**Hand-over note: visit to a hospital group's genetics laboratories**

They send samples away and wait a week for results. They want a benchtop DNA sequencer that a technician loads and leaves for a run of 11 to 48 hours. Other laboratories ask for the same, so plan on 800 a year. Factory cost should stay under €30,000, without consumables.

**Space.** At most 600 mm wide and 700 mm high, on a bench 750 mm deep with the plugs behind it. At most 100 kg, so that four people can carry it in.

**Consumable.** The single-use cartridge is settled. It is 134 mm wide, 270 long and 74 high, weighs 1 kg, and holds the reagents, valve, pump and waste. From above it needs about 100 N to open its foils, and two rotary drives. Its flow cell is a 50 x 50 x 2 mm glass in an open fork at the rear. Film channels let the glass move 30 mm along and 12 mm across. The interface drawing comes with this note.

**Reading.** The dyes are excited at 449 and 523 nm and glow in two colours. At least 25 x 10 mm of glass must be read, at 20 to 60 °C.

**Use.** Staff work seated and standing, and want to see the run's state from across the room. No routine action may need more than 25 N. No powered part within reach may press with more than 75 N. No reagent belongs in the instrument, and a leaking cartridge must not reach the electrics. Surfaces are wiped with 70% ethanol.

**Supply and rules.** An ordinary 10 A socket, 100 to 240 V; rooms at 15 to 30 °C. IEC 61010-1, and laser class 1 to IEC 60825-1.

**Our means.** We have machining, sheet-metal and assembly shops. Regular suppliers cover castings, springs, mouldings, optics, extrusions, rubber, electronics, plating and painting.

# The design

## What the cartridge dictates

The cartridge holds all the reagents, so the instrument has to grip it, press it, turn its drives and look at it. The load cases are:

- 100 N from above on the foils, plus the weight of whatever moves the cartridge
- two rotary drives whose slots may stand at any angle
- a 12 g glass that must move 25 x 10 mm while the 1 kg cartridge stays still
- a hand in the door or on the loader, at most 75 N
- four people lifting the whole instrument

## Four layout choices

| Choice | Loses | Wins | What settles it |
|---|---|---|---|
| Door | Flap hinged below the opening | Band that sinks into the lower cover | A flap must cover a 96 mm high port, and would lie out under the loaded cartridge. The band takes no bench space |
| Pressing and coupling | Head with pins and motors that comes down | Cartridge lifted to fixed pins and keys | The same 40 mm stroke also brings the glass up to the microscope |
| Scanning | Moving the microscope | Moving the glass | The optics and their plate weigh about 5 kg; the film channels already let the glass move |
| Chassis | Machined casting | Bent sheet steel | Only the microscope needs accuracy, and it has its own plates. The cost aim decides for sheet |

The heights add up to 600 mm: plinth and feet 74, lower cover 168, light band 118, upper cover 240. The computer lies at the bottom, the loader is in front, and the microscope stands behind and above it.

## A door that is also the lamp

The band is opal polycarbonate, 4 mm thick, and runs round the front and both sides. Light strips on its aluminium yoke make it the status lamp. They lie below the port, where a spill can drip on them, so a coat of clear silicone seals them and their plugs. It sinks 117 mm on two ball rails and uncovers a polished stainless wall with the port.

Its screw has a 2 mm lead. The lead angle is about 5°, under a friction angle of 8.5° (friction 0.15), so the band stays where it stops. Motor current is limited to 0.36 A, which gives 47 N mm and 2π x 47 / 2 x 0.37 = 55 N. When it rises, about half of that carries its own weight.

The raised yoke presses two switches with 0.9 mm of plunger travel. Either one makes the control board cut the laser's supply before the band has sunk 1 mm.

## Loading, lifting and piercing

The tray runs out 190 mm on an 8 mm lead screw and stalls at about 42 N. Its walls leave 0.3 mm each side of the cartridge's foot. Two ball plungers hold the cartridge, so it pulls out with about 16 N and needs no catch.

A closed sump under the cartridge would be full at 38 ml, and the rest would run over the tray's front. So the sump drains through a slot near the tray's rear into the drip pan. With the tray run out, the slot stands over a groove in the lift table, 30 mm wide and 4 mm deep, which leads back to the same pan. The whole cartridge weighs 1 kg, so its fill is under a litre. A pan 20 mm deep would hold only 0.42 litre; at 56 mm it holds about 1.2, and still a litre if its front edge sags by 10 mm.

The lift has a 2 mm lead and a larger current: 2π x 218 / 2 x 0.37 = 250 N. Tray, table and cartridge weigh about 42 N, which leaves some 200 N for the foils. The controller lets it run only with the door shut and a switch behind the cartridge pressed, so its force is out of reach.

Fixed pins push the cartridge's own piercers through the foils. The two drive keys are sprung: one that lands across its slot rises 7.5 of its 8.5 mm, and drops in as the motor turns.

## Handing over the glass

At full lift the glass passes 1 mm above a lapped chuck, which slides in beneath it. The lift then backs off 2.5 mm. After 1 mm the glass lands, and its nest sinks another 1.5 mm clear. A groove of about 194 mm² at 60 kPa holds the glass with 12 N.

The stage gives the glass 30 x 12 mm of travel. A Peltier module under the chuck sets its temperature, and coolant in the arm takes the heat to a radiator at the rear.

The microscope stands on 12 mm tooling plates joined by four posts, on rubber mounts. A third wavelength, 820 nm, measures focus. Peel shims on the posts level the objective to the chuck.

## Screen and filter

The screen hangs on three friction hinges of 1.2 N m and tilts by 15°. At its lower edge that is 3.6 N m / 0.225 m = 16 N, and about 20 N with its weight. A fan draws air through a filter, which lifts out under a hatch in the top.

## Pieces, materials and processes at 800 a year

| Family | Material | Process | What it asks of the shape |
|---|---|---|---|
| Outer covers, hatch, bezel | PC-ABS V0, painted | Injection moulding | Even walls, draft; 3 mm flanges on 4 mm skins, small root radii |
| Light band | Opal PC | Injection moulding | Gates on the hidden lower edge |
| Base, frames, shelf, deck | Galvanised steel, 2 and 3 mm | Laser and bend, clinch nuts | Holes clear of bends |
| Mirror wall, rear band | Stainless 304, 1.5 mm | Laser, bend, polish | Large radii |
| Bulkhead, lift table, yoke | 6061, 8 and 6 mm | Laser, drill and tap, anodise; the table's groove is milled | Flat plates |
| Tray | 6063 | Extrude, saw, mill | Constant section |
| Stage, chuck, filter tower | 6061 | Mill, anodise | Round inside corners |
| Microscope plates | Aluminium tooling plate | Cut and drill | Faces left as sold |
| Keys and piercing pins; posts | Stainless 303; 6061 | Turn | Bar sizes |
| Drip pan | HDPE | Thermoform | Draft, round corners |

Bought: the laser engine, 20x objective, focus drive, cameras, tube lenses, stepper motors with lead screws, rails, computer, 24 V supply, display, cooler and vacuum pump.

## Building from the base up

1. Feet, side frames and computer go on the base, then the shelf with supply and cooler.
2. The stage goes on its rubber mounts, followed by bulkhead, light band and loader.
3. The deck brings the keys and the motors for keys, door and lift. The door and lift nuts are run up their screws, which centre them, and are then fastened.
4. The control board follows, and the light strips' plugs are sealed once they are in. Then come the optics, built as a unit.
5. Rear band, mirror wall, filter, screen and covers close it.

Six M6 nuts low in the sides take carrying bars while the plinth is off.

## Check against the brief

| Target | Verdict |
|---|---|
| 600 wide, 700 high, 750 bench | Met as it stands: 526 wide, 600 high, 652 deep over the rear screw heads; 98 mm left for plugs. The tilted screen and the open tray reach 57 and 153 mm past the front, over the bench's edge. Missed while the filter is changed, which takes some 800 mm of height |
| 100 kg | About 76 kg estimated (plastics 8, steel 35, aluminium 12, bought 21); to be weighed |
| 100 N on the foils | Met by calculation for the drive: 200 N; how far the deck gives under the pins is to be tested |
| 25 x 10 mm read | Met: 30 x 12 mm of travel |
| Two colours, 20 to 60 °C, 48 h runs | To be tested |
| Seated and standing use | The screen's middle is 488 mm above the bench, and it tilts 0 to 15°; sight and reach are to be tested with seated and standing users |
| State seen across the room | Lit on three sides; brightness to be tested |
| Routine force 25 N | Met by calculation: 20 N at the screen is the highest |
| Powered parts 75 N | Met by calculation: rising door about 28 N (55 N less its weight), tray 42 N. The sinking door could press with about 82 N (55 N plus its weight), but its lower edge stays inside the lower cover, out of reach. The lift (250 N) and the stage (about 135 N) may run only behind the shut door; that lock-out is to be tested |
| No reagent inside, leaks kept from electrics | Reagents stay in the cartridge. Leaks: missed for one that runs down the outside of the cartridge, which can drip past the tray. For one that collects under it, the pan is large enough by calculation (1.2 litres for a fill under 1 litre); the drain is to be tested |
| 70% ethanol | To be tested, above all on the unpainted light band |
| 10 A socket | Met by calculation, given a 100 to 240 V supply with power-factor correction: 750 W / 100 V = 7.5 A |
| 15 to 30 °C | To be tested |
| IEC 61010-1, laser class 1 | To be tested |
| €30,000 | Not costed; served by the bent chassis, plates used as sold and stock lead screws. Before release every piece has to be priced at 800 a year, with its share of the moulds |

Weak spots (the model still lacks the wider tray and the filter's new way out called for here):

- **Leaks.** There is no leak sensor. A leak down the outside of the cartridge is not surely caught: the cartridge's skin stands 67 mm from the middle, and the tray's walls below it reach from 64 to 70 mm. What drips off outside them, or over the tray's front edge, can reach the tray's motor on the lift table. Before release a tray has to be worked out that catches this too, with walls outside the cartridge's skin, and that still passes the port.
- **Filter.** It has no ejector and is pulled by a tab with about 18 N. It needs some 800 mm of free height above the bench, so under a low cupboard the instrument must be drawn forward. With its plugs it already fills the bench's depth, and 76 kg could go over the edge. So the need is missed: 700 mm leave 100 mm over the top, and the filter is 200 mm high with its tab. Before release a way out has to be worked out, through the right-hand cover or in two halves, that still seals to the fan and leaves the instrument where it stands.

design.py (build123d, millimetres) builds the pieces and their assembly, and ends with product, the parts list, where each made piece names the folder of its shop programs. Its other words: bodies: what moves as one, the first standing still; joins: how the copies of a body hold; joints: a tree, each at 0 in the pose drawn; stops: copies that meet at the end of a range; couples: gears, screws, belts and cables; followers: pushed along until they touch; springs: their two ends; order: each copy with the way it comes from, and how far; show: about six seconds of the product at work; slings: cloth or cord fast to two bodies; yearly: how many are made in a year; spec: the ratings, loads, sizes and flows of such a product; harnesses: wires and cables with their ends, holds and runs, cut to length. Part 1 of 4:

FILE: design.py
"""Benchtop DNA sequencer: a sinking light band, a cartridge loader and a two-colour scanning microscope."""
import math
from functools import cache

from build123d import *


UP, DOWN, RIGHT, LEFT, BACK, FRONT = (0, 0, 1), (0, 0, -1), (1, 0, 0), (-1, 0, 0), (0, 1, 0), (0, -1, 0)
SIDES = (-1, 1)
CUT = Mode.SUBTRACT

# Covers
WIDTH, DEPTH, HEIGHT = 526, 650, 600
FRONT_R, REAR_R = 55, 35
LOWER_Z, BAND_Z, UPPER_Z = 74, 242, 360  # lower shell's foot, and the edges of the light band
SEAM_Y, SEAM, BEVEL = 235, 0.8, 1.5
WALL, DRAFT = 4, 0.6  # the upright skins lean by their draft
FLANGE_T, FLANGE_R, LOWER_FLANGE, UPPER_FLANGE = 3, WALL / 4, 42, 51  # a larger root radius would sink the skin
TOP_T, RIM, TOP_FRONT = 3.5, 2.5, -298
TOP_Z = HEIGHT - TOP_T
TOP_REAR = DEPTH / 2 - RIM - 0.6  # this seam leaves room for the stub of the top's gate
BOSS_H = 10
GRILLE_Y, GRILLE_SLOTS, GRILLE_PITCH, GRILLE_Z, GRILLE_H = -142, 24, 7, 482, 208
WAVES = [(81, 50), (40, -20)]  # each bar's height over the grille's middle, at the front and at the rear
PLINTH_Z, PLINTH_T, PLINTH_R = 12, 3, 60
PLINTH_X, PLINTH_FRONT, PLINTH_REAR = 232, -268, 295
PLINTH_SEAM, PLINTH_OPEN = 248, (199, -240)  # its two parts slide off past the feet while the instrument stands
COVE_H, COVE_SIDE, COVE_FRONT = 64, 22, 46
VENT_PITCH, VENT_W, LONG_VENTS, ALL_VENTS = 8, 4, 33, 51
HATCH_X, HATCH_Y, HATCH_PIN = (172, 242), (-293, -90), (182, 592.5)
DIMPLE, HATCH_PRESSED, HATCH_OPEN = (206, -254), -3.3, 103
PIN_SEAT = 3.3
SCREEN_W, SCREEN_T, BEZEL_T, PICTURE, PICTURE_Z = 377, 22, 2.5, (344, 194), 487.5
SCREEN_BACK = -DEPTH / 2 + SCREEN_T + 2
HINGE_Y, HINGE_Z, TILT = SCREEN_BACK + 5.5, 585, 15
VISOR_IN, VISOR_END, VISOR_TOP = 6, 279, UPPER_Z - 1
MIRROR_IN, MIRROR_Z, MIRROR_H, SKIN = 27, 240, 145, 1.5
BAND_IN, BAND_R, BAND_EDGE = 6.1, 22, 0.3
PORT_W, PORT_H, PORT_R, PORT_Z = 162, 96, 10, 299
BUTTON_Y, BUTTON_Z = 288, 327

# Chassis
THIN, SHEET, PLATE = 2, 3, 8
PAN_Z, PAN_X, PAN_Y, LEDGE_X, LEDGE_Z = 15, 220, (-235, 262), 250, 82
FLOOR_Z = PAN_Z + SHEET
FRAME_X, FRAME_Y, FRAME_L, BAY_Z = PAN_X - SHEET, 95, 330, 40
INNER_X = FRAME_X - SHEET
SHELF_Z, SHELF_Y, SHELF_DROP, SHELF_LIP, SHIM, SUPPLY_SPACER = 239, (4, 260), 40, 24, 1, 10
DRIP, DRIP_T, DRIP_RIM = (270, 94, 56), 2, 6  # holds more than the cartridge's whole fill
DECK_Z = 393
DECK_UNDER = DECK_Z - SHEET
DECK_X, DECK_FRONT, DECK_REAR = WIDTH / 2 - MIRROR_IN - SKIN, MIRROR_IN + SKIN - DEPTH / 2, DEPTH / 2 - BAND_IN - SKIN
BULKHEAD_Y, SWITCH_PLATE_T, SWITCH_T, SWITCH_REACH, SWITCH_POST = -178, 4, 6.4, 8, 40
STAND_Y, STAY_DROP = -270, 150
TOP_FRAME_X, TOP_FRAME_Y, TOP_FRAME_Z = 155, (STAND_Y + SHEET + 2, DEPTH / 2 - WALL - 0.4), TOP_Z - BOSS_H
HOOD_X, HOOD_Y, USB_OUT = 150, 261, 12.5
FILTER_Y, FILTER_Z, FILTER_T, FILTER_WINDOW, DUCT_X = -166, 488, 29, (112, 150), 238
SEAL, SEAL_W, SEAL_T, SEAL_GAP = (136, 172), 10, 6, 4
HOUSING_X = DUCT_X - FILTER_T - SEAL_GAP - THIN
LATCH_SPACER = 20
LATCH_TIP = (DUCT_X - LATCH_SPACER - 6.5, -260, TOP_Z - 1)
FAN_SIDE, FAN_T, FAN_HOLES = 120, 25, 52.5
COOLER, RADIATOR_X, COOLER_PORTS = (130, 56, 84), -23, [(x, -8, 26) for x in (30, 46)]
GROMMETS = [(-185, -225), (-185, -125), (-122, 218), (168, -25), (85, -10)]  # four more, round the posts, catch the microscope if it is knocked
BOARD_AT, BOARD, BOARD_HOLES, BOARD_T = (-146, 40, DECK_Z + 7), (116, 230), [(x, y) for x in (-36, 52) for y in (-109, 0, 109)], 1.6
STRIP_W, FRONT_STRIP, SIDE_STRIP, STRIP_NETS = 28, 370, 490, ["LIGHT_24V", "WHITE", "BLUE"]
SOCKETS = {  # on the control board, from J1 on
    "power": ["GND", "VIN"], "usb": ["", "D-", "D+", "GND", "GND"],
    **{k: [f"{k.upper()}_{coil}" for coil in ("A1", "A2", "B1", "B2")] for k in ("visor", "lift", "tray", "scan", "step", "valve", "pump")},
    "peltier": ["PELTIER_1", "PELTIER_2"], "thermistor": ["NTC", "GND"], "button": ["BUTTON", "GND", ""],
    "focus": ["AUX_24V", "GND", "FOCUS_STEP", "DIR", "FOCUS_READY"], "autofocus": ["+3V3", "GND", "CLOCK", "FOCUS_ERROR"],
    "laser": ["LASER_24V", "GND", "LASER_449", "LASER_523", "LASER_820", "FRINGE_PHASE", "FRINGE_ANGLE"], "trigger": ["TRIGGER", "GND", "TRIGGER", "GND", ""],
    "lights": STRIP_NETS, "fan": ["AUX_24V", "FAN"], "cooler": ["AUX_24V", "FAN"], "vacuum": ["AUX_24V", "VACUUM", "VENT", "HELD", "GND"],
    "door": ["DOOR_24V", "DOOR_A", "DOOR_24V", "DOOR_B"], "bay": ["+3V3", "GND", "TAG_IN", "TAG_OUT", "+3V3", "SEATED", ""],
    "angles": ["+3V3", "GND", "VALVE_ANGLE", "+3V3", "GND", "PUMP_ANGLE"], "scales": ["+3V3", "GND", "CLOCK", "SCAN_PLACE", "+3V3", "GND", "CLOCK", "STEP_PLACE"],
}
SENSE = {"visor": 620, "lift": 240, "tray": 680, "scan": 470, "step": 470, "valve": 150, "pump": 150}  # milliohms; the screws stall at about 55 N (visor, half of it its weight), 42 N (tray) and 250 N (lift)

# Visor drive and loader
YOKE_Z, YOKE_T, YOKE_IN = 236, 6, (8, 42)
TABLE_Z = 248
RAIL_H, CARRIAGE_L, RAIL_PITCH = 13, 45.4, 25  # miniature profile rail 12, long carriage
SCREW_H = 22  # lead screws above their plates
LIFT = 40  # the working stroke ends short of the stop
ANGLE_LEG, ANGLE_T, ANGLE_W = 49, 5, 30  # faced square from angle 50 x 50 x 6
TRAVEL = {"visor": VISOR_TOP - BAND_Z, "lift": LIFT + 0.5, "tray": 190, "scan": 80, "step": 6}
TRAY_Z, TRAY_W, TRAY_Y, TRAY_FLOOR, TRAY_WALL, TRAY_H = TABLE_Z + RAIL_H, 140, (-288, -24), 5, 6, 16
TRAY_SCREW_X, TRAY_NUT_Y = -96, -35
CARTRIDGE, CARTRIDGE_Y, CARTRIDGE_FOOT = (134, 200, 74), -185, (127.4, 194, 12)  # follows no standard
CARTRIDGE_Z = TRAY_Z + TRAY_FLOOR
DETENT_Y, DETENT_Z = -130, CARTRIDGE_Z + 5.5
CARTRIDGE_STOPS = [(s * 30, CARTRIDGE_Y + CARTRIDGE_FOOT[1] / 2 + 2) for s in SIDES]
HOLD_DOWNS = [(s * 50, -215) for s in SIDES]  # their heads run in grooves that are open only at the foot's leading end
SUMP, SUMP_Y = (84, 180, 2.5), -182
DRAIN_Y, GUTTER = (-62, -42), (30, 4)  # the sump's drain slot, and the groove in the lift table under its path
TRAY_MOUTH = [(s * (TRAY_W / 2 - TRAY_WALL + flare), TRAY_Y[0] + y) for s, flare, y in ((-1, 2, 0), (1, 2, 0), (1, 0, 10), (-1, 0, 10))]
COUPLINGS = {"valve": (0, -170), "pump": (0, -112)}
PIERCERS = [(-28, -155), (28, -155), (52, -190), (32, -216)]

# Stage and optics
LENS_Y, CELL_Z, CELL_W, CELL_T, PICK_UP = -48, CARTRIDGE_Z + 35, 50, 2, 70
SET_DOWN, FLOAT = 1, 1.5  # the lift backs off by both: the glass lands on the chuck, and its nest sinks away from it
SWATH = (PICK_UP - TRAVEL["scan"], 20)
CARRIER_W, CARRIER_Y, CARRIER_Z, POCKET_Y, NEST = 76, (-77, 33), (-1.2, 5.3), -36, 0.8
RIBBON, RIBBONS, LOOP_Y, LOOP_DROP, LOOP_ROOM = (4, 0.2), [Pos(s * 2, 0, 0) for s in SIDES], (-36.5, -56.5), 28, (-13, 13)
SEAT_Z = CELL_Z + LIFT - SET_DOWN
SEAT, PEDESTAL, PELTIER, BLOCK_T = (42, 50, 8), (22, 3.5), (20, 40, 4), 18
ARM_W, ARM_Z = 52, SEAT_Z - SEAT[2] - PELTIER[2] - BLOCK_T
SADDLE_X, SADDLE_L, SADDLE_Z = (-46, 62), 50, ARM_Z - RAIL_H - BLOCK_T
BENCH_Z, BENCH_T, BENCH_X, OPTICS_X, STAGE_Y = SADDLE_Z - RAIL_H, 12, (-88, 148), (-76, 136), 115
SEAT_Y = LENS_Y + PICK_UP
ARM_FRONT = SEAT_Y - SEAT[1] / 2 - STAGE_Y
COOLANT_D, COOLANT_X, COOLANT_L, COOLANT_PORT, PORT_THREAD = 7, 8.5, 80, 75, 5
GROOVE, GROOVE_W, GROOVE_DEPTH = (14, 38, 4), 2, 0.5
POSTS = [(x, y) for x in (-62, 122) for y in (25, 215)]
ISOLATORS, ISOLATOR_H = [(x, y) for x in (-78, 138) for y in (20, 200)], 15
PARFOCAL, WORKING_DISTANCE, FOCUS_H, FOCUS_RANGE = 45, 2, 32, (-0.4, 3.6)
SHOULDER_Z = SEAT_Z + CELL_T + PARFOCAL
OPTICS_Z = SHOULDER_Z + FOCUS_H + BENCH_T
POST_SHIM = 0.5  # peeled until the objective stands square to the chuck
POST_D, POST_L = 20, OPTICS_Z - BENCH_T - BENCH_Z - POST_SHIM
TOWER_W, TOWER_Y, TOWER_H, PORTS, BEAM_D, BEAM_L, POCKET_DEPTH = 44, (-32, 40), 150, (28, 74, 120), 25, 134, 38
LENS_D, LENS_L, LENS_SEAT, FOCUS_SENSOR = 30, 140, 19, 40
MIRROR_SLOT, DICHROIC = (40, 11), (25.2, 35.6, 3)
PADDLE, HOLDER_FLANGE, HOLDER_WINDOW, RIDGE = (37, 44, 4), (5, 55, 30), ((-11.5, 11.5), (-15.5, 19.5), 4), 0.5
KEY_D, KEY_L, KEY_BLADE, KEY_BORE, KEY_Z, KEY_LEAD_IN = 13, 32, (4.2, 5), (5.1, 25), DECK_Z - 43, 0.8
KEY_SHAFT, KEY_PIN_Z, KEY_SLOT, KEY_TRAVEL = 20, 28, 2.1, 8.5
KEY_SPRING = {"wire": 0.4, "outer": 4.4, "active_coils": 11, "free_length": 22, "fitted_length": 16}
ROTOR_WELL, ROTOR_H, ROTOR_SLOT = 30, 7.5, (4.4, 5.5)
PIN_SHOULDER, PIN_TIP, PIN_THREAD = (8, 9), (4, 11), 6
POST_THREAD, EDGE = 15, 0.5

# Thread: pitch, tap drill, clearance hole. Screw: head diameter, head height, key.
THREADS = {2: (0.4, 1.6, 2.4), 3: (0.5, 2.5, 3.4), 4: (0.7, 3.3, 4.5), 6: (1, 5, 6.6), 2.9: (1.3, 2.4, 3.4), 3.5: (1.6, 2.8, 4.5)}
HEADS = {("ISO4762", 2): (3.8, 2, 1.5), ("ISO4762", 3): (5.5, 3, 2.5), ("ISO4762", 4): (7, 4, 3), ("ISO4762", 6): (10, 6, 5), ("ISO7380", 3): (5.7, 1.65, 2),
         ("ISO7380", 4): (7.6, 2.2, 2.5), ("ISO10642", 4): (8.96, 2.48, 2.5), ("TAPPING", 2.9): (5.5, 2.4, 2), ("TAPPING", 3.5): (6.6, 2.9, 2.5),
         ("ISO7380-2", 4): (9.4, 2.2, 2.5), ("HEXFLANGE", 4): (9.4, 4, 7)}
DOWEL_HOLE, HINGE_PIN_HOLE, CLINCH_HOLE, LIFTING_HOLE, PANEL_HOLE = 3.98, 2.98, 5.4, 8.7, 4.8


def frame(origin, x=RIGHT, z=UP):
    return Location(Plane(origin, x, z))


def facing(way, points):
    return [Location(Plane(p, z_dir=way)) for p in points]


def level(z, way, points):
    return facing(way, [(x, y, z) for x, y in points])


def on(frames, places):
    return [f * p for f in frames for p in places]


def four(x, y):
    return [(i * x, j * y) for i in SIDES for j in SIDES]


def pairs(x, ys):
    return [(s * x, y) for s in SIDES for y in ys]


def flanks(x, points):
    return [p for s in SIDES for p in facing((s, 0, 0), [(s * x, y, z) for y, z in points])]


def lean(height):
    return height * math.tan(math.radians(DRAFT))


# Where the pieces stand
AT = {
    "plinth": Pos(0, 0, PLINTH_Z), "lower": Pos(0, 0, LOWER_Z), "upper": Pos(0, 0, UPPER_Z), "top": Pos(0, 0, TOP_Z),
    "visor": Pos(0, 0, YOKE_Z), "cap": Pos(0, 0, VISOR_TOP), "mirror": Pos(0, 0, MIRROR_Z),
    "port": frame((0, MIRROR_IN - DEPTH / 2, PORT_Z), RIGHT, FRONT), "screen": frame((0, -DEPTH / 2, PICTURE_Z), LEFT, BACK),
    "screen plate": frame((0, SCREEN_BACK, PICTURE_Z), LEFT, BACK), "screen stand": Pos(0, STAND_Y, DECK_Z), "stay": Pos(0, HINGE_Y, HINGE_Z),
    "top frame": Pos(0, 0, TOP_FRAME_Z), "hood": Pos(0, HOOD_Y, FLOOR_Z),
    "pan": Pos(0, 0, PAN_Z), "shelf": Pos(0, 0, SHELF_Z), "deck": Pos(0, 0, DECK_Z), "bulkhead": Pos(0, BULKHEAD_Y, FLOOR_Z),
    "table": Pos(0, 0, TABLE_Z), "tray": Pos(0, 0, TRAY_Z), "nut block": Pos(TRAY_SCREW_X, TRAY_NUT_Y, TABLE_Z + SCREW_H),
    "steady": Pos(TRAY_SCREW_X, -6, TABLE_Z), "cartridge": Pos(0, CARTRIDGE_Y, CARTRIDGE_Z), "cell": Pos(0, LENS_Y, CELL_Z),
    "bench": Pos(0, 0, BENCH_Z), "saddle": Pos(0, STAGE_Y, SADDLE_Z), "arm": Pos(0, STAGE_Y, ARM_Z),
    "peltier": Pos(0, SEAT_Y, ARM_Z + BLOCK_T), "seat": Pos(0, SEAT_Y, SEAT_Z - SEAT[2]), "barb": frame((0, SEAT_Y + SEAT[1] / 2, SEAT_Z - 4), RIGHT, BACK),
    "optics": Pos(0, 0, OPTICS_Z), "tower": Pos(0, LENS_Y, OPTICS_Z), "sensor": Pos(0, LENS_Y + TOWER_Y[1], OPTICS_Z),
    "objective": Pos(0, LENS_Y, SHOULDER_Z), "laser": Pos(0, LENS_Y + TOWER_Y[1] + FOCUS_SENSOR, OPTICS_Z),
    "thermistor": frame((-7, SEAT_Y + SEAT[1] / 2, SEAT_Z - 4), RIGHT, BACK), "reader": frame((50, -108, DECK_UNDER), RIGHT, DOWN),
    "housing": Pos(HOUSING_X, FILTER_Y, DECK_Z), "filter": Pos(DUCT_X - FILTER_T / 2, FILTER_Y, DECK_Z), "latch": frame(Vector(LATCH_TIP) + (6.5, 0, -2.5), UP, LEFT),
    **{k: frame((x, FILTER_Y, FILTER_Z), BACK, RIGHT) for k, x in (("fan", HOUSING_X - FAN_T), ("seal", HOUSING_X + THIN), ("duct", DUCT_X))},
    "computer": Pos(0, 110, BAY_Z), "supply": frame((-138, 148, SHELF_Z - SHEET - SUPPLY_SPACER), BACK, DOWN), "board": Pos(*BOARD_AT),
    "vacuum": Pos(180, 190, SHELF_Z + ISOLATOR_H), "cooler": Pos(125, SHELF_Y[1], 289), "drip": Pos(0, SHELF_Y[0] + 2 - DRIP[1] / 2, SHELF_Z - SHELF_DROP),
    "network": frame((-70, DEPTH / 2 - BAND_IN, 280), LEFT, BACK), "keeper": Pos(HATCH_PIN[0], HATCH_Y[1] + 5.9, HATCH_PIN[1] - PIN_SEAT / 2),
    "inlet": frame((-20, DEPTH / 2 - BAND_IN, 298), LEFT, BACK), "button": frame((WIDTH / 2 - BAND_IN, BUTTON_Y, BUTTON_Z), BACK, RIGHT),
    "sockets": frame((FRAME_X, -135, 41), BACK, RIGHT), "switch": frame((-156, BULKHEAD_Y + PLATE + SWITCH_PLATE_T, YOKE_Z + SWITCH_REACH), RIGHT, BACK),
    "seat switch": frame((53, CARTRIDGE_Y + CARTRIDGE[1] / 2 + SWITCH_REACH, TABLE_Z + SWITCH_POST), RIGHT, DOWN),  # pressed only by a seated cartridge, with the tray home
}
SWITCHES = {"door switch": AT["switch"], "second door switch": AT["switch"] * Pos(0, 0, SWITCH_T), "seat switch": AT["seat switch"]}
SWITCH_SLOTS = [(22, -3), (22, -17)]
SWITCH_POSTS = on([AT["seat switch"]], level(SWITCH_POST, DOWN, SWITCH_SLOTS))
SIDE_FRAMES = [frame((s * FRAME_X, FRAME_Y, BAY_Z), (s, 0, 0)) for s in SIDES]
HINGES = [Pos(x, HINGE_Y, HINGE_Z) for x in (-110, 0, 110)]
HATCH_PINS = [frame((HATCH_PIN[0], y - s * 12.5, HATCH_PIN[1]), RIGHT, (0, s, 0)) for s, y in zip(SIDES, HATCH_Y)]
FAN_STUDS = on([AT["fan"]], level(FAN_T + THIN, DOWN, four(FAN_HOLES, FAN_HOLES)))
TOP_STUDS = facing(BACK, [(s * 90, STAND_Y, TOP_FRAME_Z - 16) for s in SIDES])  # the top slides on to them from behind
EARTHS = [  # each stud's sheet, its place and the sheet's thickness; one ring to a stud, and the first is the inlet's
    *[("Rear band-1", frame((x, DECK_REAR, z), DOWN, FRONT), SKIN) for x, z in ((15, 320), (42, 270))],
    *[("Shelf-1", frame((x, 240, SHELF_Z - SHEET), BACK, DOWN), SHEET) for x in (42, 150)],
    ("Shelf-1", frame((-195, SHELF_Y[1], 256), DOWN, BACK), SHEET), ("Mirror wall-1", frame((DECK_X, 284, 262), BACK, LEFT), SKIN),
]
FEET = pairs(183, (-218, 222))
LIFTING_POINTS = flanks(PAN_X, [(y, 58) for y in (-205, FRAME_Y - 110, FRAME_Y + 110)])  # M6, for the carrying bars that are bolted on with the plinth off
PUMP_FEET = on([AT["vacuum"]], level(0, DOWN, [(0, -20), (0, 20)]))
STRIP_IN = YOKE_IN[1] - 1 - STRIP_W / 2
STRIPS = [Pos(0, STRIP_IN - DEPTH / 2, YOKE_Z), *[frame((s * (WIDTH / 2 - STRIP_IN), 5, YOKE_Z), (0, s, 0)) for s in SIDES]]
GLASSES = [AT["tower"] * frame((0, 0, z), RIGHT, (0, -1, 1)) for z in PORTS]
LENS_SEATS = [AT["tower"] * frame((0, TOWER_Y[1], z), RIGHT, BACK) for z in PORTS[1:]]
LENSES = on(LENS_SEATS, [Pos(0, 0, 2 - LENS_SEAT)])  # each is turned in its seat until the two pictures lie alike
LENS_SCREWS = on(LENS_SEATS, facing(LEFT, [(-LENS_D / 2, 0, z) for z in (-5, -13)]))
CAMERAS = on(LENSES, [Pos(0, 0, LENS_L)])
COOLANT_BORES = [*[(frame((s * COOLANT_X, ARM_FRONT, BLOCK_T / 2), UP, FRONT), COOLANT_L) for s in SIDES], (frame((ARM_W / 2, ARM_FRONT + 11, BLOCK_T / 2), UP, RIGHT), ARM_W / 2 + COOLANT_X)]
ELBOWS = [AT["arm"] * Pos(s * COOLANT_X, ARM_FRONT + COOLANT_PORT, BLOCK_T) for s in SIDES]
READ_HEADS = on([AT["saddle"]], [frame((SADDLE_X[1], -8, 6), FRONT, RIGHT), frame((17, -SADDLE_L / 2, BLOCK_T - 6), RIGHT, FRONT)])
KEYS = [frame((*p, KEY_Z), BACK) for p in COUPLINGS.values()]
DETENTS = [frame((s * (TRAY_W / 2 - TRAY_WALL), DETENT_Y, DETENT_Z), UP, (-s, 0, 0)) for s in SIDES]

# Each guide: rail length, the carriage's place on it, its stops on the rail, and the rails
GUIDES = {
    "visor": (170, TRAVEL["visor"] / 2, (-TRAVEL["visor"] / 2, TRAVEL["visor"] / 2), [frame((s * 184, BULKHEAD_Y + PLATE, YOKE_Z + 30 - TRAVEL["visor"] / 2), UP, BACK) for s in SIDES]),
    "lift": (120, -TRAVEL["lift"] / 2, (TRAVEL["lift"] / 2,), [frame((s * 145, BULKHEAD_Y, TABLE_Z + 30 + TRAVEL["lift"] / 2), UP, FRONT) for s in SIDES]),
    "tray": (270, 107, (107 - TRAVEL["tray"], 107), [frame((s * 50, -152, TABLE_Z), BACK) for s in SIDES]),
    "scan": (170, 20, (20 - TRAVEL["scan"], 20), [frame((s * 30, STAGE_Y - 20, BENCH_Z), BACK) for s in SIDES]),
    "step": (70, 0, (-TRAVEL["step"], TRAVEL["step"]), [frame((0, STAGE_Y, SADDLE_Z + BLOCK_T))]),
}
RAILS = {k: g[3] for k, g in GUIDES.items()}
CARRIAGES = {k: on(g[3], [Pos(g[1], 0, 0)]) for k, g in GUIDES.items()}
STOP_RAIL = dict.fromkeys(GUIDES, -1) | {"visor": 0}  # the visor stops on its left rail, beside its screw and the door switches
STOPS = {k: [g[3][STOP_RAIL[k]] * Pos(x + math.copysign(CARRIAGE_L / 2 + 2, x), 10, -8) for x in g[2]] for k, g in GUIDES.items()}
ANGLES = {k: on(CARRIAGES[k], [frame((-30, 0, RAIL_H), UP, RIGHT)]) for k in ("visor", "lift")}
MOTORS = {
    "visor": frame((-140, -125, DECK_Z), RIGHT, DOWN), "lift": frame((105, -215, DECK_Z), BACK, DOWN),
    "tray": frame((TRAY_SCREW_X, -250, TABLE_Z + SCREW_H), UP, BACK), "scan": frame((0, 193, BENCH_Z + SCREW_H), DOWN, FRONT),
    "step": frame((60, STAGE_Y, SADDLE_Z + BLOCK_T + SCREW_H), DOWN, LEFT),
    **{k: frame((*p, DECK_Z), BACK, DOWN) for k, p in COUPLINGS.items()},
}
MOTOR_L = dict.fromkeys(MOTORS, 40) | {"visor": 23} | dict.fromkeys(COUPLINGS, 52)
LEAD_SCREWS = {"visor": (2, 300), "lift": (2, 200), "tray": (8, 250), "scan": (2, 160), "step": (2, 100)}  # lead and length of Tr8
NUT_L = dict.fromkeys(LEAD_SCREWS, 10) | {"scan": 22, "step": 22}  # the stage's nuts are two halves sprung apart
MOUNTS = {"tray": frame((TRAY_SCREW_X, -246, TABLE_Z)), "scan": frame((0, 189, BENCH_Z)), "step": frame((56, STAGE_Y, SADDLE_Z + BLOCK_T), BACK)}
NUTS = {
    "visor": MOTORS["visor"] * Pos(0, 0, DECK_Z - YOKE_Z + YOKE_T), "lift": MOTORS["lift"] * Pos(0, 0, DECK_Z - TABLE_Z + PLATE),
    "tray": AT["nut block"] * frame((0, 10, 0), UP, BACK), "scan": AT["saddle"] * frame((0, SADDLE_L / 2, SCREW_H - RAIL_H), RIGHT, BACK),
    "step": AT["arm"] * frame((ARM_W / 2, 0, SCREW_H - RAIL_H), BACK, RIGHT),
}
JACKS = {"USB-A": (12.2, 4.7, 12), "USB-C": (9, 3.4, 7), "RJ45": (11.9, 6.85, 14)}
COMPUTER_PORTS = [*[(kind, frame((160 + 12 * k, -135, 88), BACK)) for k, kind in enumerate(["USB-A"] * 3 + ["USB-C"])], ("USB-A", frame((150, -150, 14), RIGHT, FRONT)), ("RJ45", Pos(-50, 125, 88))]
MOTOR_HOLES = four(15.5, 15.5)  # NEMA 17
NUT_HOLES = four(8 * math.sqrt(0.5), 8 * math.sqrt(0.5))
SHELL_BOSSES, REAR_BOSSES = pairs(238, (-215, 0, 215)), pairs(238, (243, 254))
VISOR_LUGS = pairs(245, (-252, 262)) + pairs(198, (-307,))
GATE_IN = VISOR_IN + lean(VISOR_TOP - YOKE_Z) + WALL / 2
VISOR_GATES, GATE_RELIEF = [(0, GATE_IN - DEPTH / 2), *pairs(WIDTH / 2 - GATE_IN, (0,))], 7  # on its lower edge
BEZEL_BOSSES = pairs(180, (-80, 90))
TOP_BOSSES = pairs(135, (-249, 28, 304))
PANEL, FLANGED = "ISO7380 M4x8", "ISO7380-2 M4x8"

# Each set of screws: the kind, and where the heads bear. Those in metal go in with thread lock
# Those that clamp plastic have a wide flange and a dry nylon patch in its place, and are tightened to 0.5 N m
SCREWS = {
    "frames": (PANEL, flanks(PAN_X, [(FRAME_Y + y, 58) for y in (-140, 140)])),
    "computer": ("ISO7380 M4x12", flanks(FRAME_X, [(FRAME_Y + y, 105) for y in (-110, 110)])),
    "shelf": ("ISO7380 M4x12", flanks(FRAME_X, [(FRAME_Y + y, SHELF_Z - 18) for y in (-65, 65)])),
    "sockets": ("ISO7380 M3x8", on([AT["sockets"]], level(SHEET, UP, [(-50, 0), (-13, 0)]))),
    "bulkhead": ("ISO7380 M4x12", level(PAN_Z, DOWN, pairs(150, (BULKHEAD_Y + PLATE / 2,)))),
    "deck front": ("ISO7380 M4x12", level(DECK_Z, UP, pairs(158, (BULKHEAD_Y + PLATE / 2,)))),
    "deck": (PANEL, level(DECK_Z, UP, pairs(199, (FRAME_Y - 150, FRAME_Y + 150)))),
    "supply": ("ISO7380 M4x16", on([AT["supply"]], level(-SHEET - SUPPLY_SPACER, DOWN, four(75, 25)))),
    "vacuum": ("ISO7380 M4x6", on(PUMP_FEET, [Pos(0, 0, ISOLATOR_H + SHEET)])),
    "cooler": (PANEL, on([AT["cooler"]], facing(FRONT, [(s * 50, -SHEET, -33) for s in SIDES]))),
    "drip": (FLANGED, level(SHELF_Z - SHELF_DROP - DRIP_T, DOWN, [(x, SHELF_Y[0] + SHELF_LIP - 9) for x in (-110, 0, 110)])),
    **{k + " rails": ("ISO4762 M3x8", on(g[3], level(3.5, UP, [(x - (g[0] - 20) / 2, 0) for x in range(0, g[0], RAIL_PITCH * (1 + (k == "step")))])))
       for k, g in GUIDES.items()},  # the scan screw runs under the step rail's middle hole
    **{k + " carriages": ("ISO4762 M3x8", on(c, level(RAIL_H + ANGLE_T, UP, four(10, 10)))) for k, c in CARRIAGES.items()},
    **{k + " nut": ("ISO4762 M3x8", on([n], level(3.5, UP, NUT_HOLES))) for k, n in NUTS.items()},
    **{k + " motor": ("ISO4762 M3x12", on([m], level(PLATE, UP, MOTOR_HOLES))) if k in MOUNTS else ("ISO7380 M3x6", on([m], level(SHEET, UP, MOTOR_HOLES))) for k, m in MOTORS.items()},
    **{k + " angles": ("ISO7380 M4x12", on(a, level(ANGLE_T, UP, [(20, 0), (40, 0)]))) for k, a in ANGLES.items()},
    "tray mount": ("ISO7380 M4x16", on([MOUNTS["tray"], AT["steady"]], level(-PLATE, DOWN, pairs(9, (0,))))),
    "scan mount": ("ISO4762 M4x20", on([MOUNTS["scan"]], level(-BENCH_T, DOWN, pairs(9, (0,))))),
    "step mount": ("ISO4762 M4x25", on([MOUNTS["step"]], level(-BLOCK_T, DOWN, pairs(9, (0,))))),
    "nut block": ("ISO4762 M3x12", facing(RIGHT, [(TRAY_WALL - TRAY_W / 2, TRAY_NUT_Y + y, TRAY_Z + 11.5) for y in (-6, 6)])),
    "switch": ("ISO4762 M2x16", on([AT["switch"]], level(2 * SWITCH_T, UP, pairs(4.75, (0,))))),
    "switch plate": ("ISO7380 M4x12", on([AT["switch"]], level(0, UP, SWITCH_SLOTS))),
    "seat switch": ("ISO4762 M2x10", on([AT["seat switch"]], level(SWITCH_T, UP, pairs(4.75, (0,))))),
    "seat switch plate": ("ISO7380 M4x12", on([AT["seat switch"]], level(-SWITCH_PLATE_T, DOWN, SWITCH_SLOTS))),
    "reader": ("ISO7380 M3x6", on([AT["reader"]], level(-SHEET, DOWN, pairs(14, (0,))))),
    "read heads": ("ISO4762 M3x12", on(READ_HEADS, level(8, UP, pairs(8, (0,))))),
    "piercers": ("ISO4762 M3x8", level(DECK_Z, UP, PIERCERS)),
    "bench": ("ISO7380 M4x16", level(BENCH_Z + 0.5, UP, ISOLATORS)),
    "post feet": ("ISO4762 M6x25", level(BENCH_Z - BENCH_T, DOWN, POSTS)),
    "post heads": ("ISO4762 M6x25", level(OPTICS_Z, UP, POSTS)),
    "seat": ("ISO7380 M3x12", on([AT["seat"]], level(2.8, UP, pairs(16, (0,))))),  # each on a wave washer and an insulating washer
    "tower": ("ISO4762 M4x20", on([AT["tower"]], level(-BENCH_T, DOWN, [(0, -26), (0, 32)]))),
    "focus": ("ISO4762 M4x20", on([AT["tower"]], level(0, UP, pairs(29, (0,))))),
    "holders": ("ISO4762 M3x10", on(GLASSES, facing(RIGHT, [(TOWER_W / 2 + RIDGE + HOLDER_FLANGE[0], 0, DICHROIC[2] + PADDLE[2] / 2 + s * 11) for s in SIDES]))),
    "sensor": ("ISO7380 M4x12", on([AT["sensor"]], level(4, UP, pairs(27, (FOCUS_SENSOR / 2,))))),
    "laser": ("ISO7380 M4x12", on([AT["laser"]], level(4, UP, pairs(42, (65, 135))))),
    "board": ("ISO7380 M3x6", on([AT["board"]], level(BOARD_T, UP, BOARD_HOLES))),
    "duct": ("ISO7380 M3x6", on([AT["duct"]], level(-THIN, DOWN, pairs(84, (-68, 32))))),
    "latch": ("ISO4762 M3x25", on([AT["latch"]], level(2.5, UP, [(-18, -12), (-18, 12)]))),
    "keeper": ("TAPPING 2.9x9.5", on([AT["keeper"]], level(-SHEET, DOWN, pairs(7, (0,))))),
    "hood": (PANEL, on([AT["hood"]], level(THIN, UP, pairs(HOOD_X + 11, (13,))))),
    "housing": (PANEL, on([AT["housing"]], level(2, UP, [(-32, -45), (-32, 45)]))),
    "visor": (FLANGED, level(YOKE_Z + FLANGE_T, UP, VISOR_LUGS)),
    "mirror": (PANEL, flanks(WIDTH / 2 - MIRROR_IN, [(y, DECK_Z - 19) for y in (-240, 0, 250)])),
    "band": (PANEL, facing(BACK, [(s * 170, DEPTH / 2 - BAND_IN, 345) for s in SIDES])),
    "bezel": ("TAPPING 2.9x9.5", on([AT["screen plate"]], level(0, UP, BEZEL_BOSSES))),
    "hinge leaves": ("ISO10642 M4x10", on(HINGES, facing(BACK, [(s * 12.5, -0.5, -12.5) for s in SIDES]))),
    "hinge roots": ("ISO10642 M4x10", on(HINGES, level(0.5, DOWN, pairs(12.5, (12.5,))))),
    "stay": (PANEL, facing(BACK, [(s * 11, SCREEN_BACK + SHEET, HINGE_Z - STAY_DROP + 28) for s in SIDES])),
    "screen stand": (PANEL, on([AT["screen stand"]], level(SHEET, UP, [(x, 18) for x in (-135, 0, 135)]))),
    "lower shell": ("TAPPING 3.5x13", level(LEDGE_Z - SHEET, DOWN, SHELL_BOSSES)),
    "lower rear": ("TAPPING 3.5x13", level(LEDGE_Z - SHEET, DOWN, REAR_BOSSES)),
    "upper shells": (FLANGED, level(DECK_Z + FLANGE_T, UP, pairs(197, (-281,)) + pairs(220, (-35, 220)))),
    "top frame": ("TAPPING 3.5x9.5", level(TOP_FRAME_Z - THIN, DOWN, TOP_BOSSES)),
    "top rear": (FLANGED, facing(BACK, [(s * 135, TOP_FRAME_Y[1] + WALL + 0.1, TOP_FRAME_Z - 16) for s in SIDES])),
    "upper rear": ("ISO7380-2 M4x12", facing(BACK, [(s * 135, DEPTH / 2 - lean(223), DECK_Z - 19) for s in SIDES])),
    "plinth": ("HEXFLANGE M4x8", level(PLINTH_Z, DOWN, pairs(206, (-185, 170)) + pairs(190, (255,)))),  # a spanner reaches them from the side
}
# The sets that end in clinch nuts: the sheet, and how far under the heads its far face lies
CLINCHED = {
    "plinth": ("Base pan", 6), "hood": ("Base pan", 5), "frames": ("Side frame", 6), "deck": ("Side frame", 6), "shelf": ("Shelf", 6 + SHIM), "drip": ("Shelf", 5),
    "housing": ("Deck", 5), "mirror": ("Deck", 4.5), "band": ("Deck", 4.5), "screen stand": ("Deck", 6), "upper shells": ("Deck", 6), "upper rear": ("Deck", BAND_IN + 4.5 - lean(223)),
    "hinge leaves": ("Screen plate", 7), "stay": ("Screen plate", 5), "hinge roots": ("Screen stand", 8), "top rear": ("Top frame", 6.1),
}
CLINCH_NUTS = [(f"{sheet}-{1 + (sheet == 'Side frame' and p.position.X > 0)}", p * frame((0, 0, -depth), RIGHT, DOWN)) for k, (sheet, depth) in CLINCHED.items() for p in SCREWS[k][1]]
LIFTING_NUTS = [(f"Side frame-{1 + (p.position.X > 0)}" if behind else "Base pan-1", p * frame((0, 0, -SHEET * (1 + behind)), RIGHT, DOWN)) for p in LIFTING_POINTS for behind in [p.position.Y > BULKHEAD_Y]]
SHIMS = [frame(p.position - Vector(s * SHEET, 0, 0), UP, (-s, 0, 0)) for k in ("computer", "shelf") for p in SCREWS[k][1] for s in [math.copysign(1, p.position.X)]]


# Features that many pieces share

def block(xs, ys, zs, mode=Mode.ADD):
    with Locations((sum(xs) / 2, sum(ys) / 2, sum(zs) / 2)):
        Box(*(abs(b - a) for a, b in (xs, ys, zs)), mode=mode)


def rod(d, z0, z1, places=((0, 0),), mode=Mode.ADD):
    with Locations(*places), Locations((0, 0, (z0 + z1) / 2)):
        Cylinder(d / 2, abs(z1 - z0), mode=mode)


def size_of(kind):
    return tuple(float(v) for v in kind.split()[1].lstrip("M").split("x"))


def local(place, places):
    return on([place.inverse()], places)


def blind(d, depth, places):
    """Tapped holes, drilled three pitches deeper than their threads."""
    rod(d, 0, -depth, places, CUT)
    rod(THREADS[d][1], 0, -depth - math.ceil(3 * THREADS[d][0]), places, CUT)


def holes(place, clear=(), tapped=(), stopped=()):
    """Clearance holes, through holes for a tap or a clinch nut, and tapped blind holes for sets of screws, in the piece that stands at place."""
    for name in (*clear, *tapped, *stopped):
        (d, length), places = size_of(SCREWS[name][0]), local(place, SCREWS[name][1])
        if name in stopped:
            blind(d, length + 1.5, places)
        else:
            passing, holding = (PANEL_HOLE, CLINCH_HOLE) if name in CLINCHED else (THREADS[d][2], d)
            rod(passing if name in clear else holding, 0.5, -length - 6 * (name in tapped), places, CUT)


def under(name, depth):
    """So far under the heads of a set of screws."""
    return on(SCREWS[name][1], [Pos(0, 0, -depth)])


def earth_studs(*sheets):
    return [place * Pos(0, 0, -t) for sheet, place, t in EARTHS if sheet in sheets or not sheets]


def stud_holes(place, studs):
    rod(DOWEL_HOLE, 0, SHEET, local(place, studs), CUT)


def drafted(sketch, wide, narrow, angle=DRAFT):
    """The sketch at the height wide, drawn with draft to the height narrow."""
    faces = [Pos(0, 0, wide) * (f if (f.normal_at().Z > 0) == (narrow > wide) else -f) for f in sketch.faces()]
    return [Solid.extrude_taper(f, (0, 0, narrow - wide), angle) for f in faces]


def hollow(sketch, mouth, floor, r):
    """A drafted room in a moulding, rounded where its walls meet its floor."""
    return [s.fillet(r, s.edges().group_by(Axis.Z)[-(floor > mouth)]) for s in drafted(sketch, mouth, floor)]


def pad(xs, ys, r=0, rear_r=None):
    with BuildSketch() as s:
        with Locations((sum(xs) / 2, sum(ys) / 2)):
            Rectangle(xs[1] - xs[0], ys[1] - ys[0])
        if r:
            fillet(s.vertices().group_by(Axis.Y)[0], r)
            fillet(s.vertices().group_by(Axis.Y)[-1], rear_r or r)
    return s.sketch


def centred(w, h, r=0):
    return pad((-w / 2, w / 2), (-h / 2, h / 2), r)


def discs(d, points):
    with BuildSketch() as s:
        with Locations(*points):
            Circle(d / 2)
    return s.sketch


def outline(inset):
    """The body's plan, so far inside its skin."""
    x, y = WIDTH / 2 - inset, DEPTH / 2 - inset
    return pad((-x, x), (-y, y), FRONT_R - inset, max(REAR_R - inset, 5))


def bent(plane, corners, t, span, r=None):
    """Sheet bent along corners of its middle plane, over span along the plane's normal."""
    with BuildPart() as p:
        with BuildSketch(plane.offset(span[0])):
            with BuildLine():
                FilletPolyline(*corners, radius=(r or t) + t / 2)
            trace(line_width=t)
        extrude(amount=span[1] - span[0], dir=plane.z_dir)
    return p.part


def channel(half, web, tip):
    return [(-half, tip), (-half, web), (half, web), (half, tip)]


def keep(xs=(-WIDTH, WIDTH), ys=(-DEPTH, DEPTH)):
    block(xs, ys, (-HEIGHT, HEIGHT), Mode.INTERSECT)


# Covers

def cove(z, inset=0):
    """The plinth's plan at the height z."""
    flare, slope = (z / COVE_H) ** 2.5, 2.5 * (z / COVE_H) ** 1.5 / COVE_H
    side, front = (c * flare + z / 30 - inset * math.hypot(1, c * slope) for c in (COVE_SIDE - 2, COVE_FRONT - 2))
    return Pos(0, 0, z) * pad((-PLINTH_X - side, PLINTH_X + side), (PLINTH_FRONT - front, PLINTH_REAR + side), PLINTH_R - inset)


@cache
def plinth_body(inset=0):
    low, high = (inset, COVE_H + 1) if inset else (0, COVE_H)
    body = Solid.make_loft([cove(low + (high - low) * k / 5, inset).wire() for k in range(6)])
    return body.fillet(inset / 2, body.edges().group_by(Axis.Z)[0]) if inset else body


def plinth_openings():
    """Front vents, socket windows and rear vents, by the way in which their slides leave."""
    vents = [((k - ALL_VENTS // 2) * VENT_PITCH, 24 if abs(k - ALL_VENTS // 2) <= LONG_VENTS // 2 else 54) for k in range(ALL_VENTS)]
    slot = lambda x, low: pad((x - VENT_W / 2 - 0.3, x + VENT_W / 2 + 0.3), (low, COVE_H - 4))
    recess = Plane.YZ * drafted(pad((-186, -58), (15, 42), 2), 252, 225)[0] - plinth_body(1)
    return {
        "-Y": [Plane.XZ * s for x, low in vents for s in drafted(slot(x, low), 315, 262)],
        "+X": (recess + [Plane.YZ * s for ys in ((-177, -158), (-134, -76)) for s in drafted(pad(ys, (20, 38), 2), 250, 225)]).solids(),
        "+Y": [Plane.XZ * s for x in range(-120, 121, 2 * VENT_PITCH) for s in drafted(pad((x - 4, x + 4), (24, 56)), -320, -288)],
    }


def plinth_part(ys):
    """The plain tub ahead of its seam, or behind it."""
    x, front = PLINTH_OPEN
    with BuildPart() as p:
        add(plinth_body())
        add(plinth_body(PLINTH_T), mode=CUT)
        keep(ys=ys)
        block((-x, x), (front, PLINTH_SEAM), (-1, PLINTH_T + 1), CUT)
        for name, d in (("plinth", PANEL_HOLE), ("hood", 11)):
            rod(d, -1, PLINTH_T + 1, [tuple(s.position)[:2] for s in SCREWS[name][1]], CUT)
    return p.part


PLINTH_AHEAD, PLINTH_BEHIND = (-DEPTH, PLINTH_SEAM - SEAM / 2), (PLINTH_SEAM + SEAM / 2, DEPTH)


def make_plinth(ys=PLINTH_AHEAD):
    with BuildPart() as p:
        add(plinth_part(ys))
        add([s for group in plinth_openings().values() for s in group], mode=CUT)
    return p.part


def make_rear_plinth():
    return make_plinth(PLINTH_BEHIND)


def shell_room(height, flange):
    return hollow(outline(WALL), height, flange + FLANGE_T, FLANGE_R)


@cache
def shell_ring(height, flange, width, bevel):
    """The skin all round, with its fixing flange inside."""
    with BuildPart() as p:
        add(drafted(outline(0), height - bevel, 0))
        if bevel:
            add(drafted(outline(0), height - bevel, height, 45))
        add(shell_room(height, flange), mode=CUT)
        add(hollow(outline(WALL + lean(height - 2 * flange) - 0.1), 0, flange, FLANGE_R), mode=CUT)
        add(drafted(outline(width), flange, flange + FLANGE_T), mode=CUT)
    return p.part


LOWER_RING, UPPER_RING = (BAND_Z - LOWER_Z, LEDGE_Z - LOWER_Z, LOWER_FLANGE, BEVEL), (HEIGHT - UPPER_Z, DECK_Z - UPPER_Z, UPPER_FLANGE, 0)
AHEAD, BEHIND = (-DEPTH, SEAM_Y - SEAM / 2), (SEAM_Y + SEAM / 2, DEPTH)


def lower_cover(ys, bosses):
    flange = LOWER_RING[1]
    with BuildPart() as p:
        add(shell_ring(*LOWER_RING))
        keep(ys=ys)
        add(drafted(discs(7.5, bosses), flange + FLANGE_T, flange + 12))
        rod(THREADS[3.5][1], flange, flange + 12, bosses, CUT)
    return p.part


def make_lower_shell():
    return lower_cover(AHEAD, SHELL_BOSSES)


def through_rear(*sketches):
    return [Plane.XZ * s for sketch in sketches for s in drafted(sketch, -DEPTH / 2 - 1, -DEPTH / 2 + 7, 1)]


def computer_vents():
    return through_rear(*[pad((x - 2.5, x + 2.5), (15, 50)) for x in range(-136, 137, VENT_PITCH)])


def make_lower_rear_cover():
    with BuildPart() as p:
        add(lower_cover(BEHIND, REAR_BOSSES))
        add(computer_vents(), mode=CUT)
    return p.part


def top_rebate():
    return drafted(outline(RIM), UPPER_RING[0], UPPER_RING[0] - TOP_T)


def upper_cover(side):
    """The plain upper skin at the left (-1), the right (1) or the rear (0), rebated for the top."""
    flange = UPPER_RING[1]
    with BuildPart() as p:
        add(shell_ring(*UPPER_RING))
        add(top_rebate(), mode=CUT)
        keep((side * (SCREEN_W / 2 + 1.5), side * WIDTH), AHEAD) if side else keep(ys=BEHIND)
        holes(AT["upper"], ["upper shells"])
        if side > 0:
            block((200, 256), (-245, -46), (0, 2 * flange), CUT)  # room for the filter
    return p.part


def make_upper_left_shell():
    return upper_cover(-1)


def grille():
    """Full-height grooves, open in the middle except where four wavy bars tie the slats."""
    half = GRILLE_SLOTS * GRILLE_PITCH / 2
    face = Plane((WIDTH / 2 - lean(HEIGHT - GRILLE_Z) + 1, GRILLE_Y, GRILLE_Z - UPPER_Z), BACK, (1, 0, -lean(1)))
    with BuildPart() as p:
        with BuildSketch(face):
            with GridLocations(GRILLE_PITCH, 1, GRILLE_SLOTS, 1):
                Rectangle(4.4, GRILLE_H + 50)
        extrude(amount=2.2, dir=LEFT)
        with BuildSketch(face):
            with GridLocations(GRILLE_PITCH, 1, GRILLE_SLOTS, 1):
                Rectangle(3.8, GRILLE_H)
            for front, rear in WAVES:
                wave = [(k * GRILLE_PITCH - half, rear + (front - rear) * (1 + math.cos(math.pi * k / GRILLE_SLOTS)) / 2) for k in range(GRILLE_SLOTS + 1)]
                for s in SIDES:
                    Polygon(*[(u, s * v - 2.5) for u, v in wave], *[(u, s * v + 2.5) for u, v in wave[::-1]], align=None, mode=CUT)
        extrude(amount=WALL + 2, dir=LEFT)
    return p.part


def make_upper_right_shell():
    with BuildPart() as p:
        add(upper_cover(1))
        add(grille(), mode=CUT)
    return p.part


def rear_openings():
    """Exhaust slots and screw holes"""
    slots = [pad((x - 2.5, x + 2.5), (80, 180)) for x in range(-110, 111, 11)]
    screws = discs(5, [(p.position.X, p.position.Z - UPPER_Z) for k in ("top rear", "upper rear") for p in SCREWS[k][1]])
    return through_rear(*slots, screws)


def make_upper_rear_cover():
    with BuildPart() as p:
        add(upper_cover(0))
        add(rear_openings(), mode=CUT)
    return p.part


def hatch_outline(grow=0.0, hinge_gap=0.0):
    with BuildSketch() as s:
        add(pad((HATCH_X[0] - grow - hinge_gap, HATCH_X[1] + grow), (HATCH_Y[0] - grow, HATCH_Y[1] + grow)))
        corners = s.vertices().sort_by(lambda v: v.X - v.Y)
        fillet(corners[:3], 5 + grow)
        fillet(s.vertices().sort_by(lambda v: v.X - v.Y)[-1], 32 + grow)
    return s.sketch


def hatch_well():
    return drafted(hatch_outline(0.8, 1.2), TOP_T, 0)


def hatch_lug(y, hole):
    x, z = HATCH_PIN
    add(drafted(pad((x - 4.5, x + 4.5), (y - 1.5, y + 1.5)), 0, -10))
    if hole:
        rod(hole, -2, 2, facing(BACK, [(x, y, z - TOP_Z)]), CUT)


def make_top_cover(pin_hole=PIN_SEAT):
    keeper, bosses = AT["keeper"].position - AT["top"].position, [tuple(s.position)[:2] for s in SCREWS["keeper"][1]]
    with BuildPart() as p:
        add(drafted(outline(RIM + 0.3), 0, TOP_T))
        add(drafted(pad((-SCREEN_W / 2 - 1.5, SCREEN_W / 2 + 1.5), (-DEPTH, TOP_FRONT)), TOP_T, 0), mode=CUT)
        add(drafted(pad((-WIDTH, WIDTH), (TOP_REAR - lean(TOP_T), DEPTH)), TOP_T, 0), mode=CUT)
        add(hatch_well(), mode=CUT)
        for x in (-170, -60, 60, 150):  # ribs
            add(drafted(pad((x - 1, x + 1), (-235, 285)), 0, -8))
        add(drafted(discs(7, TOP_BOSSES), 0, -BOSS_H))
        rod(THREADS[3.5][1], -BOSS_H, -1, TOP_BOSSES, CUT)
        hatch_lug(HATCH_Y[0] - 2.4, pin_hole)
        for s in SIDES:  # the rear pin lies between two cheeks, on the keeper
            add(drafted(pad(sorted((keeper.X + s * (PIN_SEAT / 2 - lean(5)), keeper.X + s * 7)), (HATCH_Y[1] + 0.9, HATCH_Y[1] + 3.9)), 0, keeper.Z))
        add(drafted(discs(6, bosses), 0, keeper.Z))
        rod(THREADS[2.9][1], keeper.Z, 1.4, bosses, CUT)
    return p.part


def make_filter_hatch(pin_hole=HINGE_PIN_HOLE):
    with BuildPart() as p:
        add(drafted(hatch_outline(), 0, TOP_T))
        with Locations((*DIMPLE, TOP_T + 59)):
            Sphere(60, rotation=(90, 0, 0), mode=CUT)
        for s, y in zip(SIDES, HATCH_Y):
            for inset in (1.6, 8.6):
                hatch_lug(y - s * inset, pin_hole)
    return p.part


def visor_room():
    return drafted(outline(VISOR_IN + WALL), VISOR_TOP - YOKE_Z, 0)


def make_visor():
    height = VISOR_TOP - YOKE_Z
    with BuildPart() as p:
        add(drafted(outline(VISOR_IN), height, 0))
        add(visor_room(), mode=CUT)
        keep(ys=(-DEPTH, VISOR_END))
        with BuildSketch():
            with Locations(*VISOR_LUGS):
                RectangleRounded(18, 18, 2)
                Circle(2.6, mode=CUT)
        extrude(amount=FLANGE_T)
    return p.part

def make_visor_cap():
    """The grey rim inside the visor's upper edge, bonded by its skirt."""
    inset = VISOR_IN + WALL + 0.05
    with BuildPart() as p:
        add(drafted(outline(inset), 0, -8))
        add(drafted(outline(inset + 2.5), -8, -3), mode=CUT)
        add(drafted(outline(MIRROR_IN - 4), -3, 0), mode=CUT)
        keep(ys=(-DEPTH, VISOR_END))
    return p.part


def make_mirror_wall():
    inset = MIRROR_IN + SKIN / 2
    with BuildPart() as p:
        add(bent(Plane.XY, channel(WIDTH / 2 - inset, inset - DEPTH / 2, VISOR_END + 12), SKIN, (0, MIRROR_H), FRONT_R - MIRROR_IN - SKIN))
        with BuildSketch(Plane(local(AT["mirror"], [AT["port"]])[0])):
            RectangleRounded(PORT_W + 4.6, PORT_H + 4.6, PORT_R + 2.3)
        extrude(amount=-SKIN, mode=CUT)
        stud_holes(AT["mirror"], earth_studs("Mirror wall-1"))
        holes(AT["mirror"], ["mirror"])
    return p.part


def port_opening():
    return drafted(centred(PORT_W + 0.4, PORT_H + 0.4, PORT_R), 1.5, -5, 2)


def make_port_frame():
    with BuildPart() as p:
        add(drafted(centred(PORT_W + 10, PORT_H + 10, PORT_R + 5), 0, 1.5, 3))
        add(drafted(centred(PORT_W + 4, PORT_H + 4, PORT_R + 2), 0, -5, 1))
        add(port_opening(), mode=CUT)
    return p.part


def make_rear_band(edge=BAND_EDGE):
    inset = BAND_IN + SKIN / 2
    with BuildPart() as p:
        add(bent(Plane.XY, channel(WIDTH / 2 - inset, DEPTH / 2 - inset, VISOR_END + 2), SKIN, (BAND_Z - MIRROR_Z + 0.5, UPPER_Z - MIRROR_Z - 0.5), BAND_R - SKIN))
        block((-160, 160), (DECK_REAR, DECK_REAR + SKIN), (MIRROR_H / 2, MIRROR_H))
        with BuildSketch(Plane(local(AT["mirror"], [AT["cooler"] * frame((RADIATOR_X, COOLER[1], 0), UP, BACK)])[0])):
            with GridLocations(1, 8, 1, 10):
                SlotOverall(72, 4.5)
        extrude(amount=2 * SHEET, mode=CUT)
        if edge:  # the outline and the vents are broken on both sides
            rims = p.faces().filter_by(lambda f: min(e.length for e in f.edges()) < 2 * SKIN)
            chamfer(rims.edges().filter_by(lambda e: e.length > 2 * SKIN), edge)
        for name, size in (("inlet", (27.5, 47.5)), ("network", (15, 19.4)), ("button", (7.2, 40.4))):  # IEC 60320 C14 inlet and RJ45 coupler
            with Locations(*local(AT["mirror"], [AT[name]])):
                Box(*size, 4 * SKIN, mode=CUT)
        stud_holes(AT["mirror"], earth_studs("Rear band-1"))
        holes(AT["mirror"], ["band", "upper rear"])
    return p.part


def bezel_outline(inset=0.0, r=1.5):
    return pad((inset - SCREEN_W / 2, SCREEN_W / 2 - inset), (UPPER_Z - PICTURE_Z + inset, HEIGHT - PICTURE_Z - inset), r)


def bezel_room():
    return hollow(bezel_outline(BEZEL_T, 2), SCREEN_T, BEZEL_T, BEZEL_T / 2)


def make_screen_bezel():
    with BuildPart() as p:
        add(drafted(bezel_outline(), SCREEN_T, 0))
        add(bezel_room(), mode=CUT)
        Box(PICTURE[0] + 0.6, PICTURE[1] + 0.6, 5, mode=CUT)
        add(drafted(discs(6.4, BEZEL_BOSSES), BEZEL_T, SCREEN_T))
        add(drafted(discs(THREADS[2.9][1], BEZEL_BOSSES), SCREEN_T, BEZEL_T), mode=CUT)
    return p.part


# Sheet and plate work

def make_screen_plate():
    with BuildPart() as p:
        with BuildSketch():
            add(pad((-186, 186), (UPPER_Z - PICTURE_Z + 1, HINGE_Z - PICTURE_Z + 7), 3))
            RectangleRounded(40, 30, 5, mode=CUT)
        extrude(amount=-THIN)
        holes(AT["screen plate"], ["bezel"], ["hinge leaves", "stay"])
    return p.part


def make_screen_stand():
    top = HINGE_Z + 5.5 + SHEET / 2 - DECK_Z
    with BuildPart() as p:
        add(bent(Plane.YZ, [(28, 1.5), (1.5, 1.5), (1.5, top), (-22, top)], SHEET, (-150, 150)))
        with BuildSketch(Plane.XZ):
            add(pad((-70, 70), (40, 150), 15))
        extrude(amount=-SHEET, mode=CUT)
        stud_holes(AT["screen stand"], TOP_STUDS)
        holes(AT["screen stand"], ["screen stand"], ["hinge roots"])
    return p.part


def make_screen_stay():
    """Reaches through the stand's window; its hook meets the stand's back at full tilt."""
    tilt, root, arm = math.radians(TILT), SCREEN_BACK - HINGE_Y + SHEET / 2, 15 - STAY_DROP
    hook = (STAND_Y + SHEET - HINGE_Y + STAY_DROP * math.sin(tilt)) / math.cos(tilt) + SHEET / 2
    with BuildPart() as p:
        add(bent(Plane.YZ, [(root, arm + 21), (root, arm), (hook, arm), (hook, -STAY_DROP)], SHEET, (-20, 20)))
        holes(AT["stay"], ["stay"])
    return p.part


def make_top_frame():
    front, rear = TOP_FRAME_Y
    with BuildPart() as p:
        add(bent(Plane.YZ, [(front + 1, -24), (front + 1, -1), (rear - 1, -1), (rear - 1, -24)], THIN, (6 - TOP_FRAME_X, TOP_FRAME_X - 6)))
        add(bent(Plane.XZ, channel(TOP_FRAME_X - 1, -1, -22), THIN, (6 - rear, -6 - front)))
        extrude(pad((-120, 120), (-235, 290), 15), -THIN, mode=CUT)
        rod(PANEL_HOLE, 0, 12, local(AT["top frame"], TOP_STUDS), CUT)
        holes(AT["top frame"], ["top frame"], ["top rear"])
    return p.part
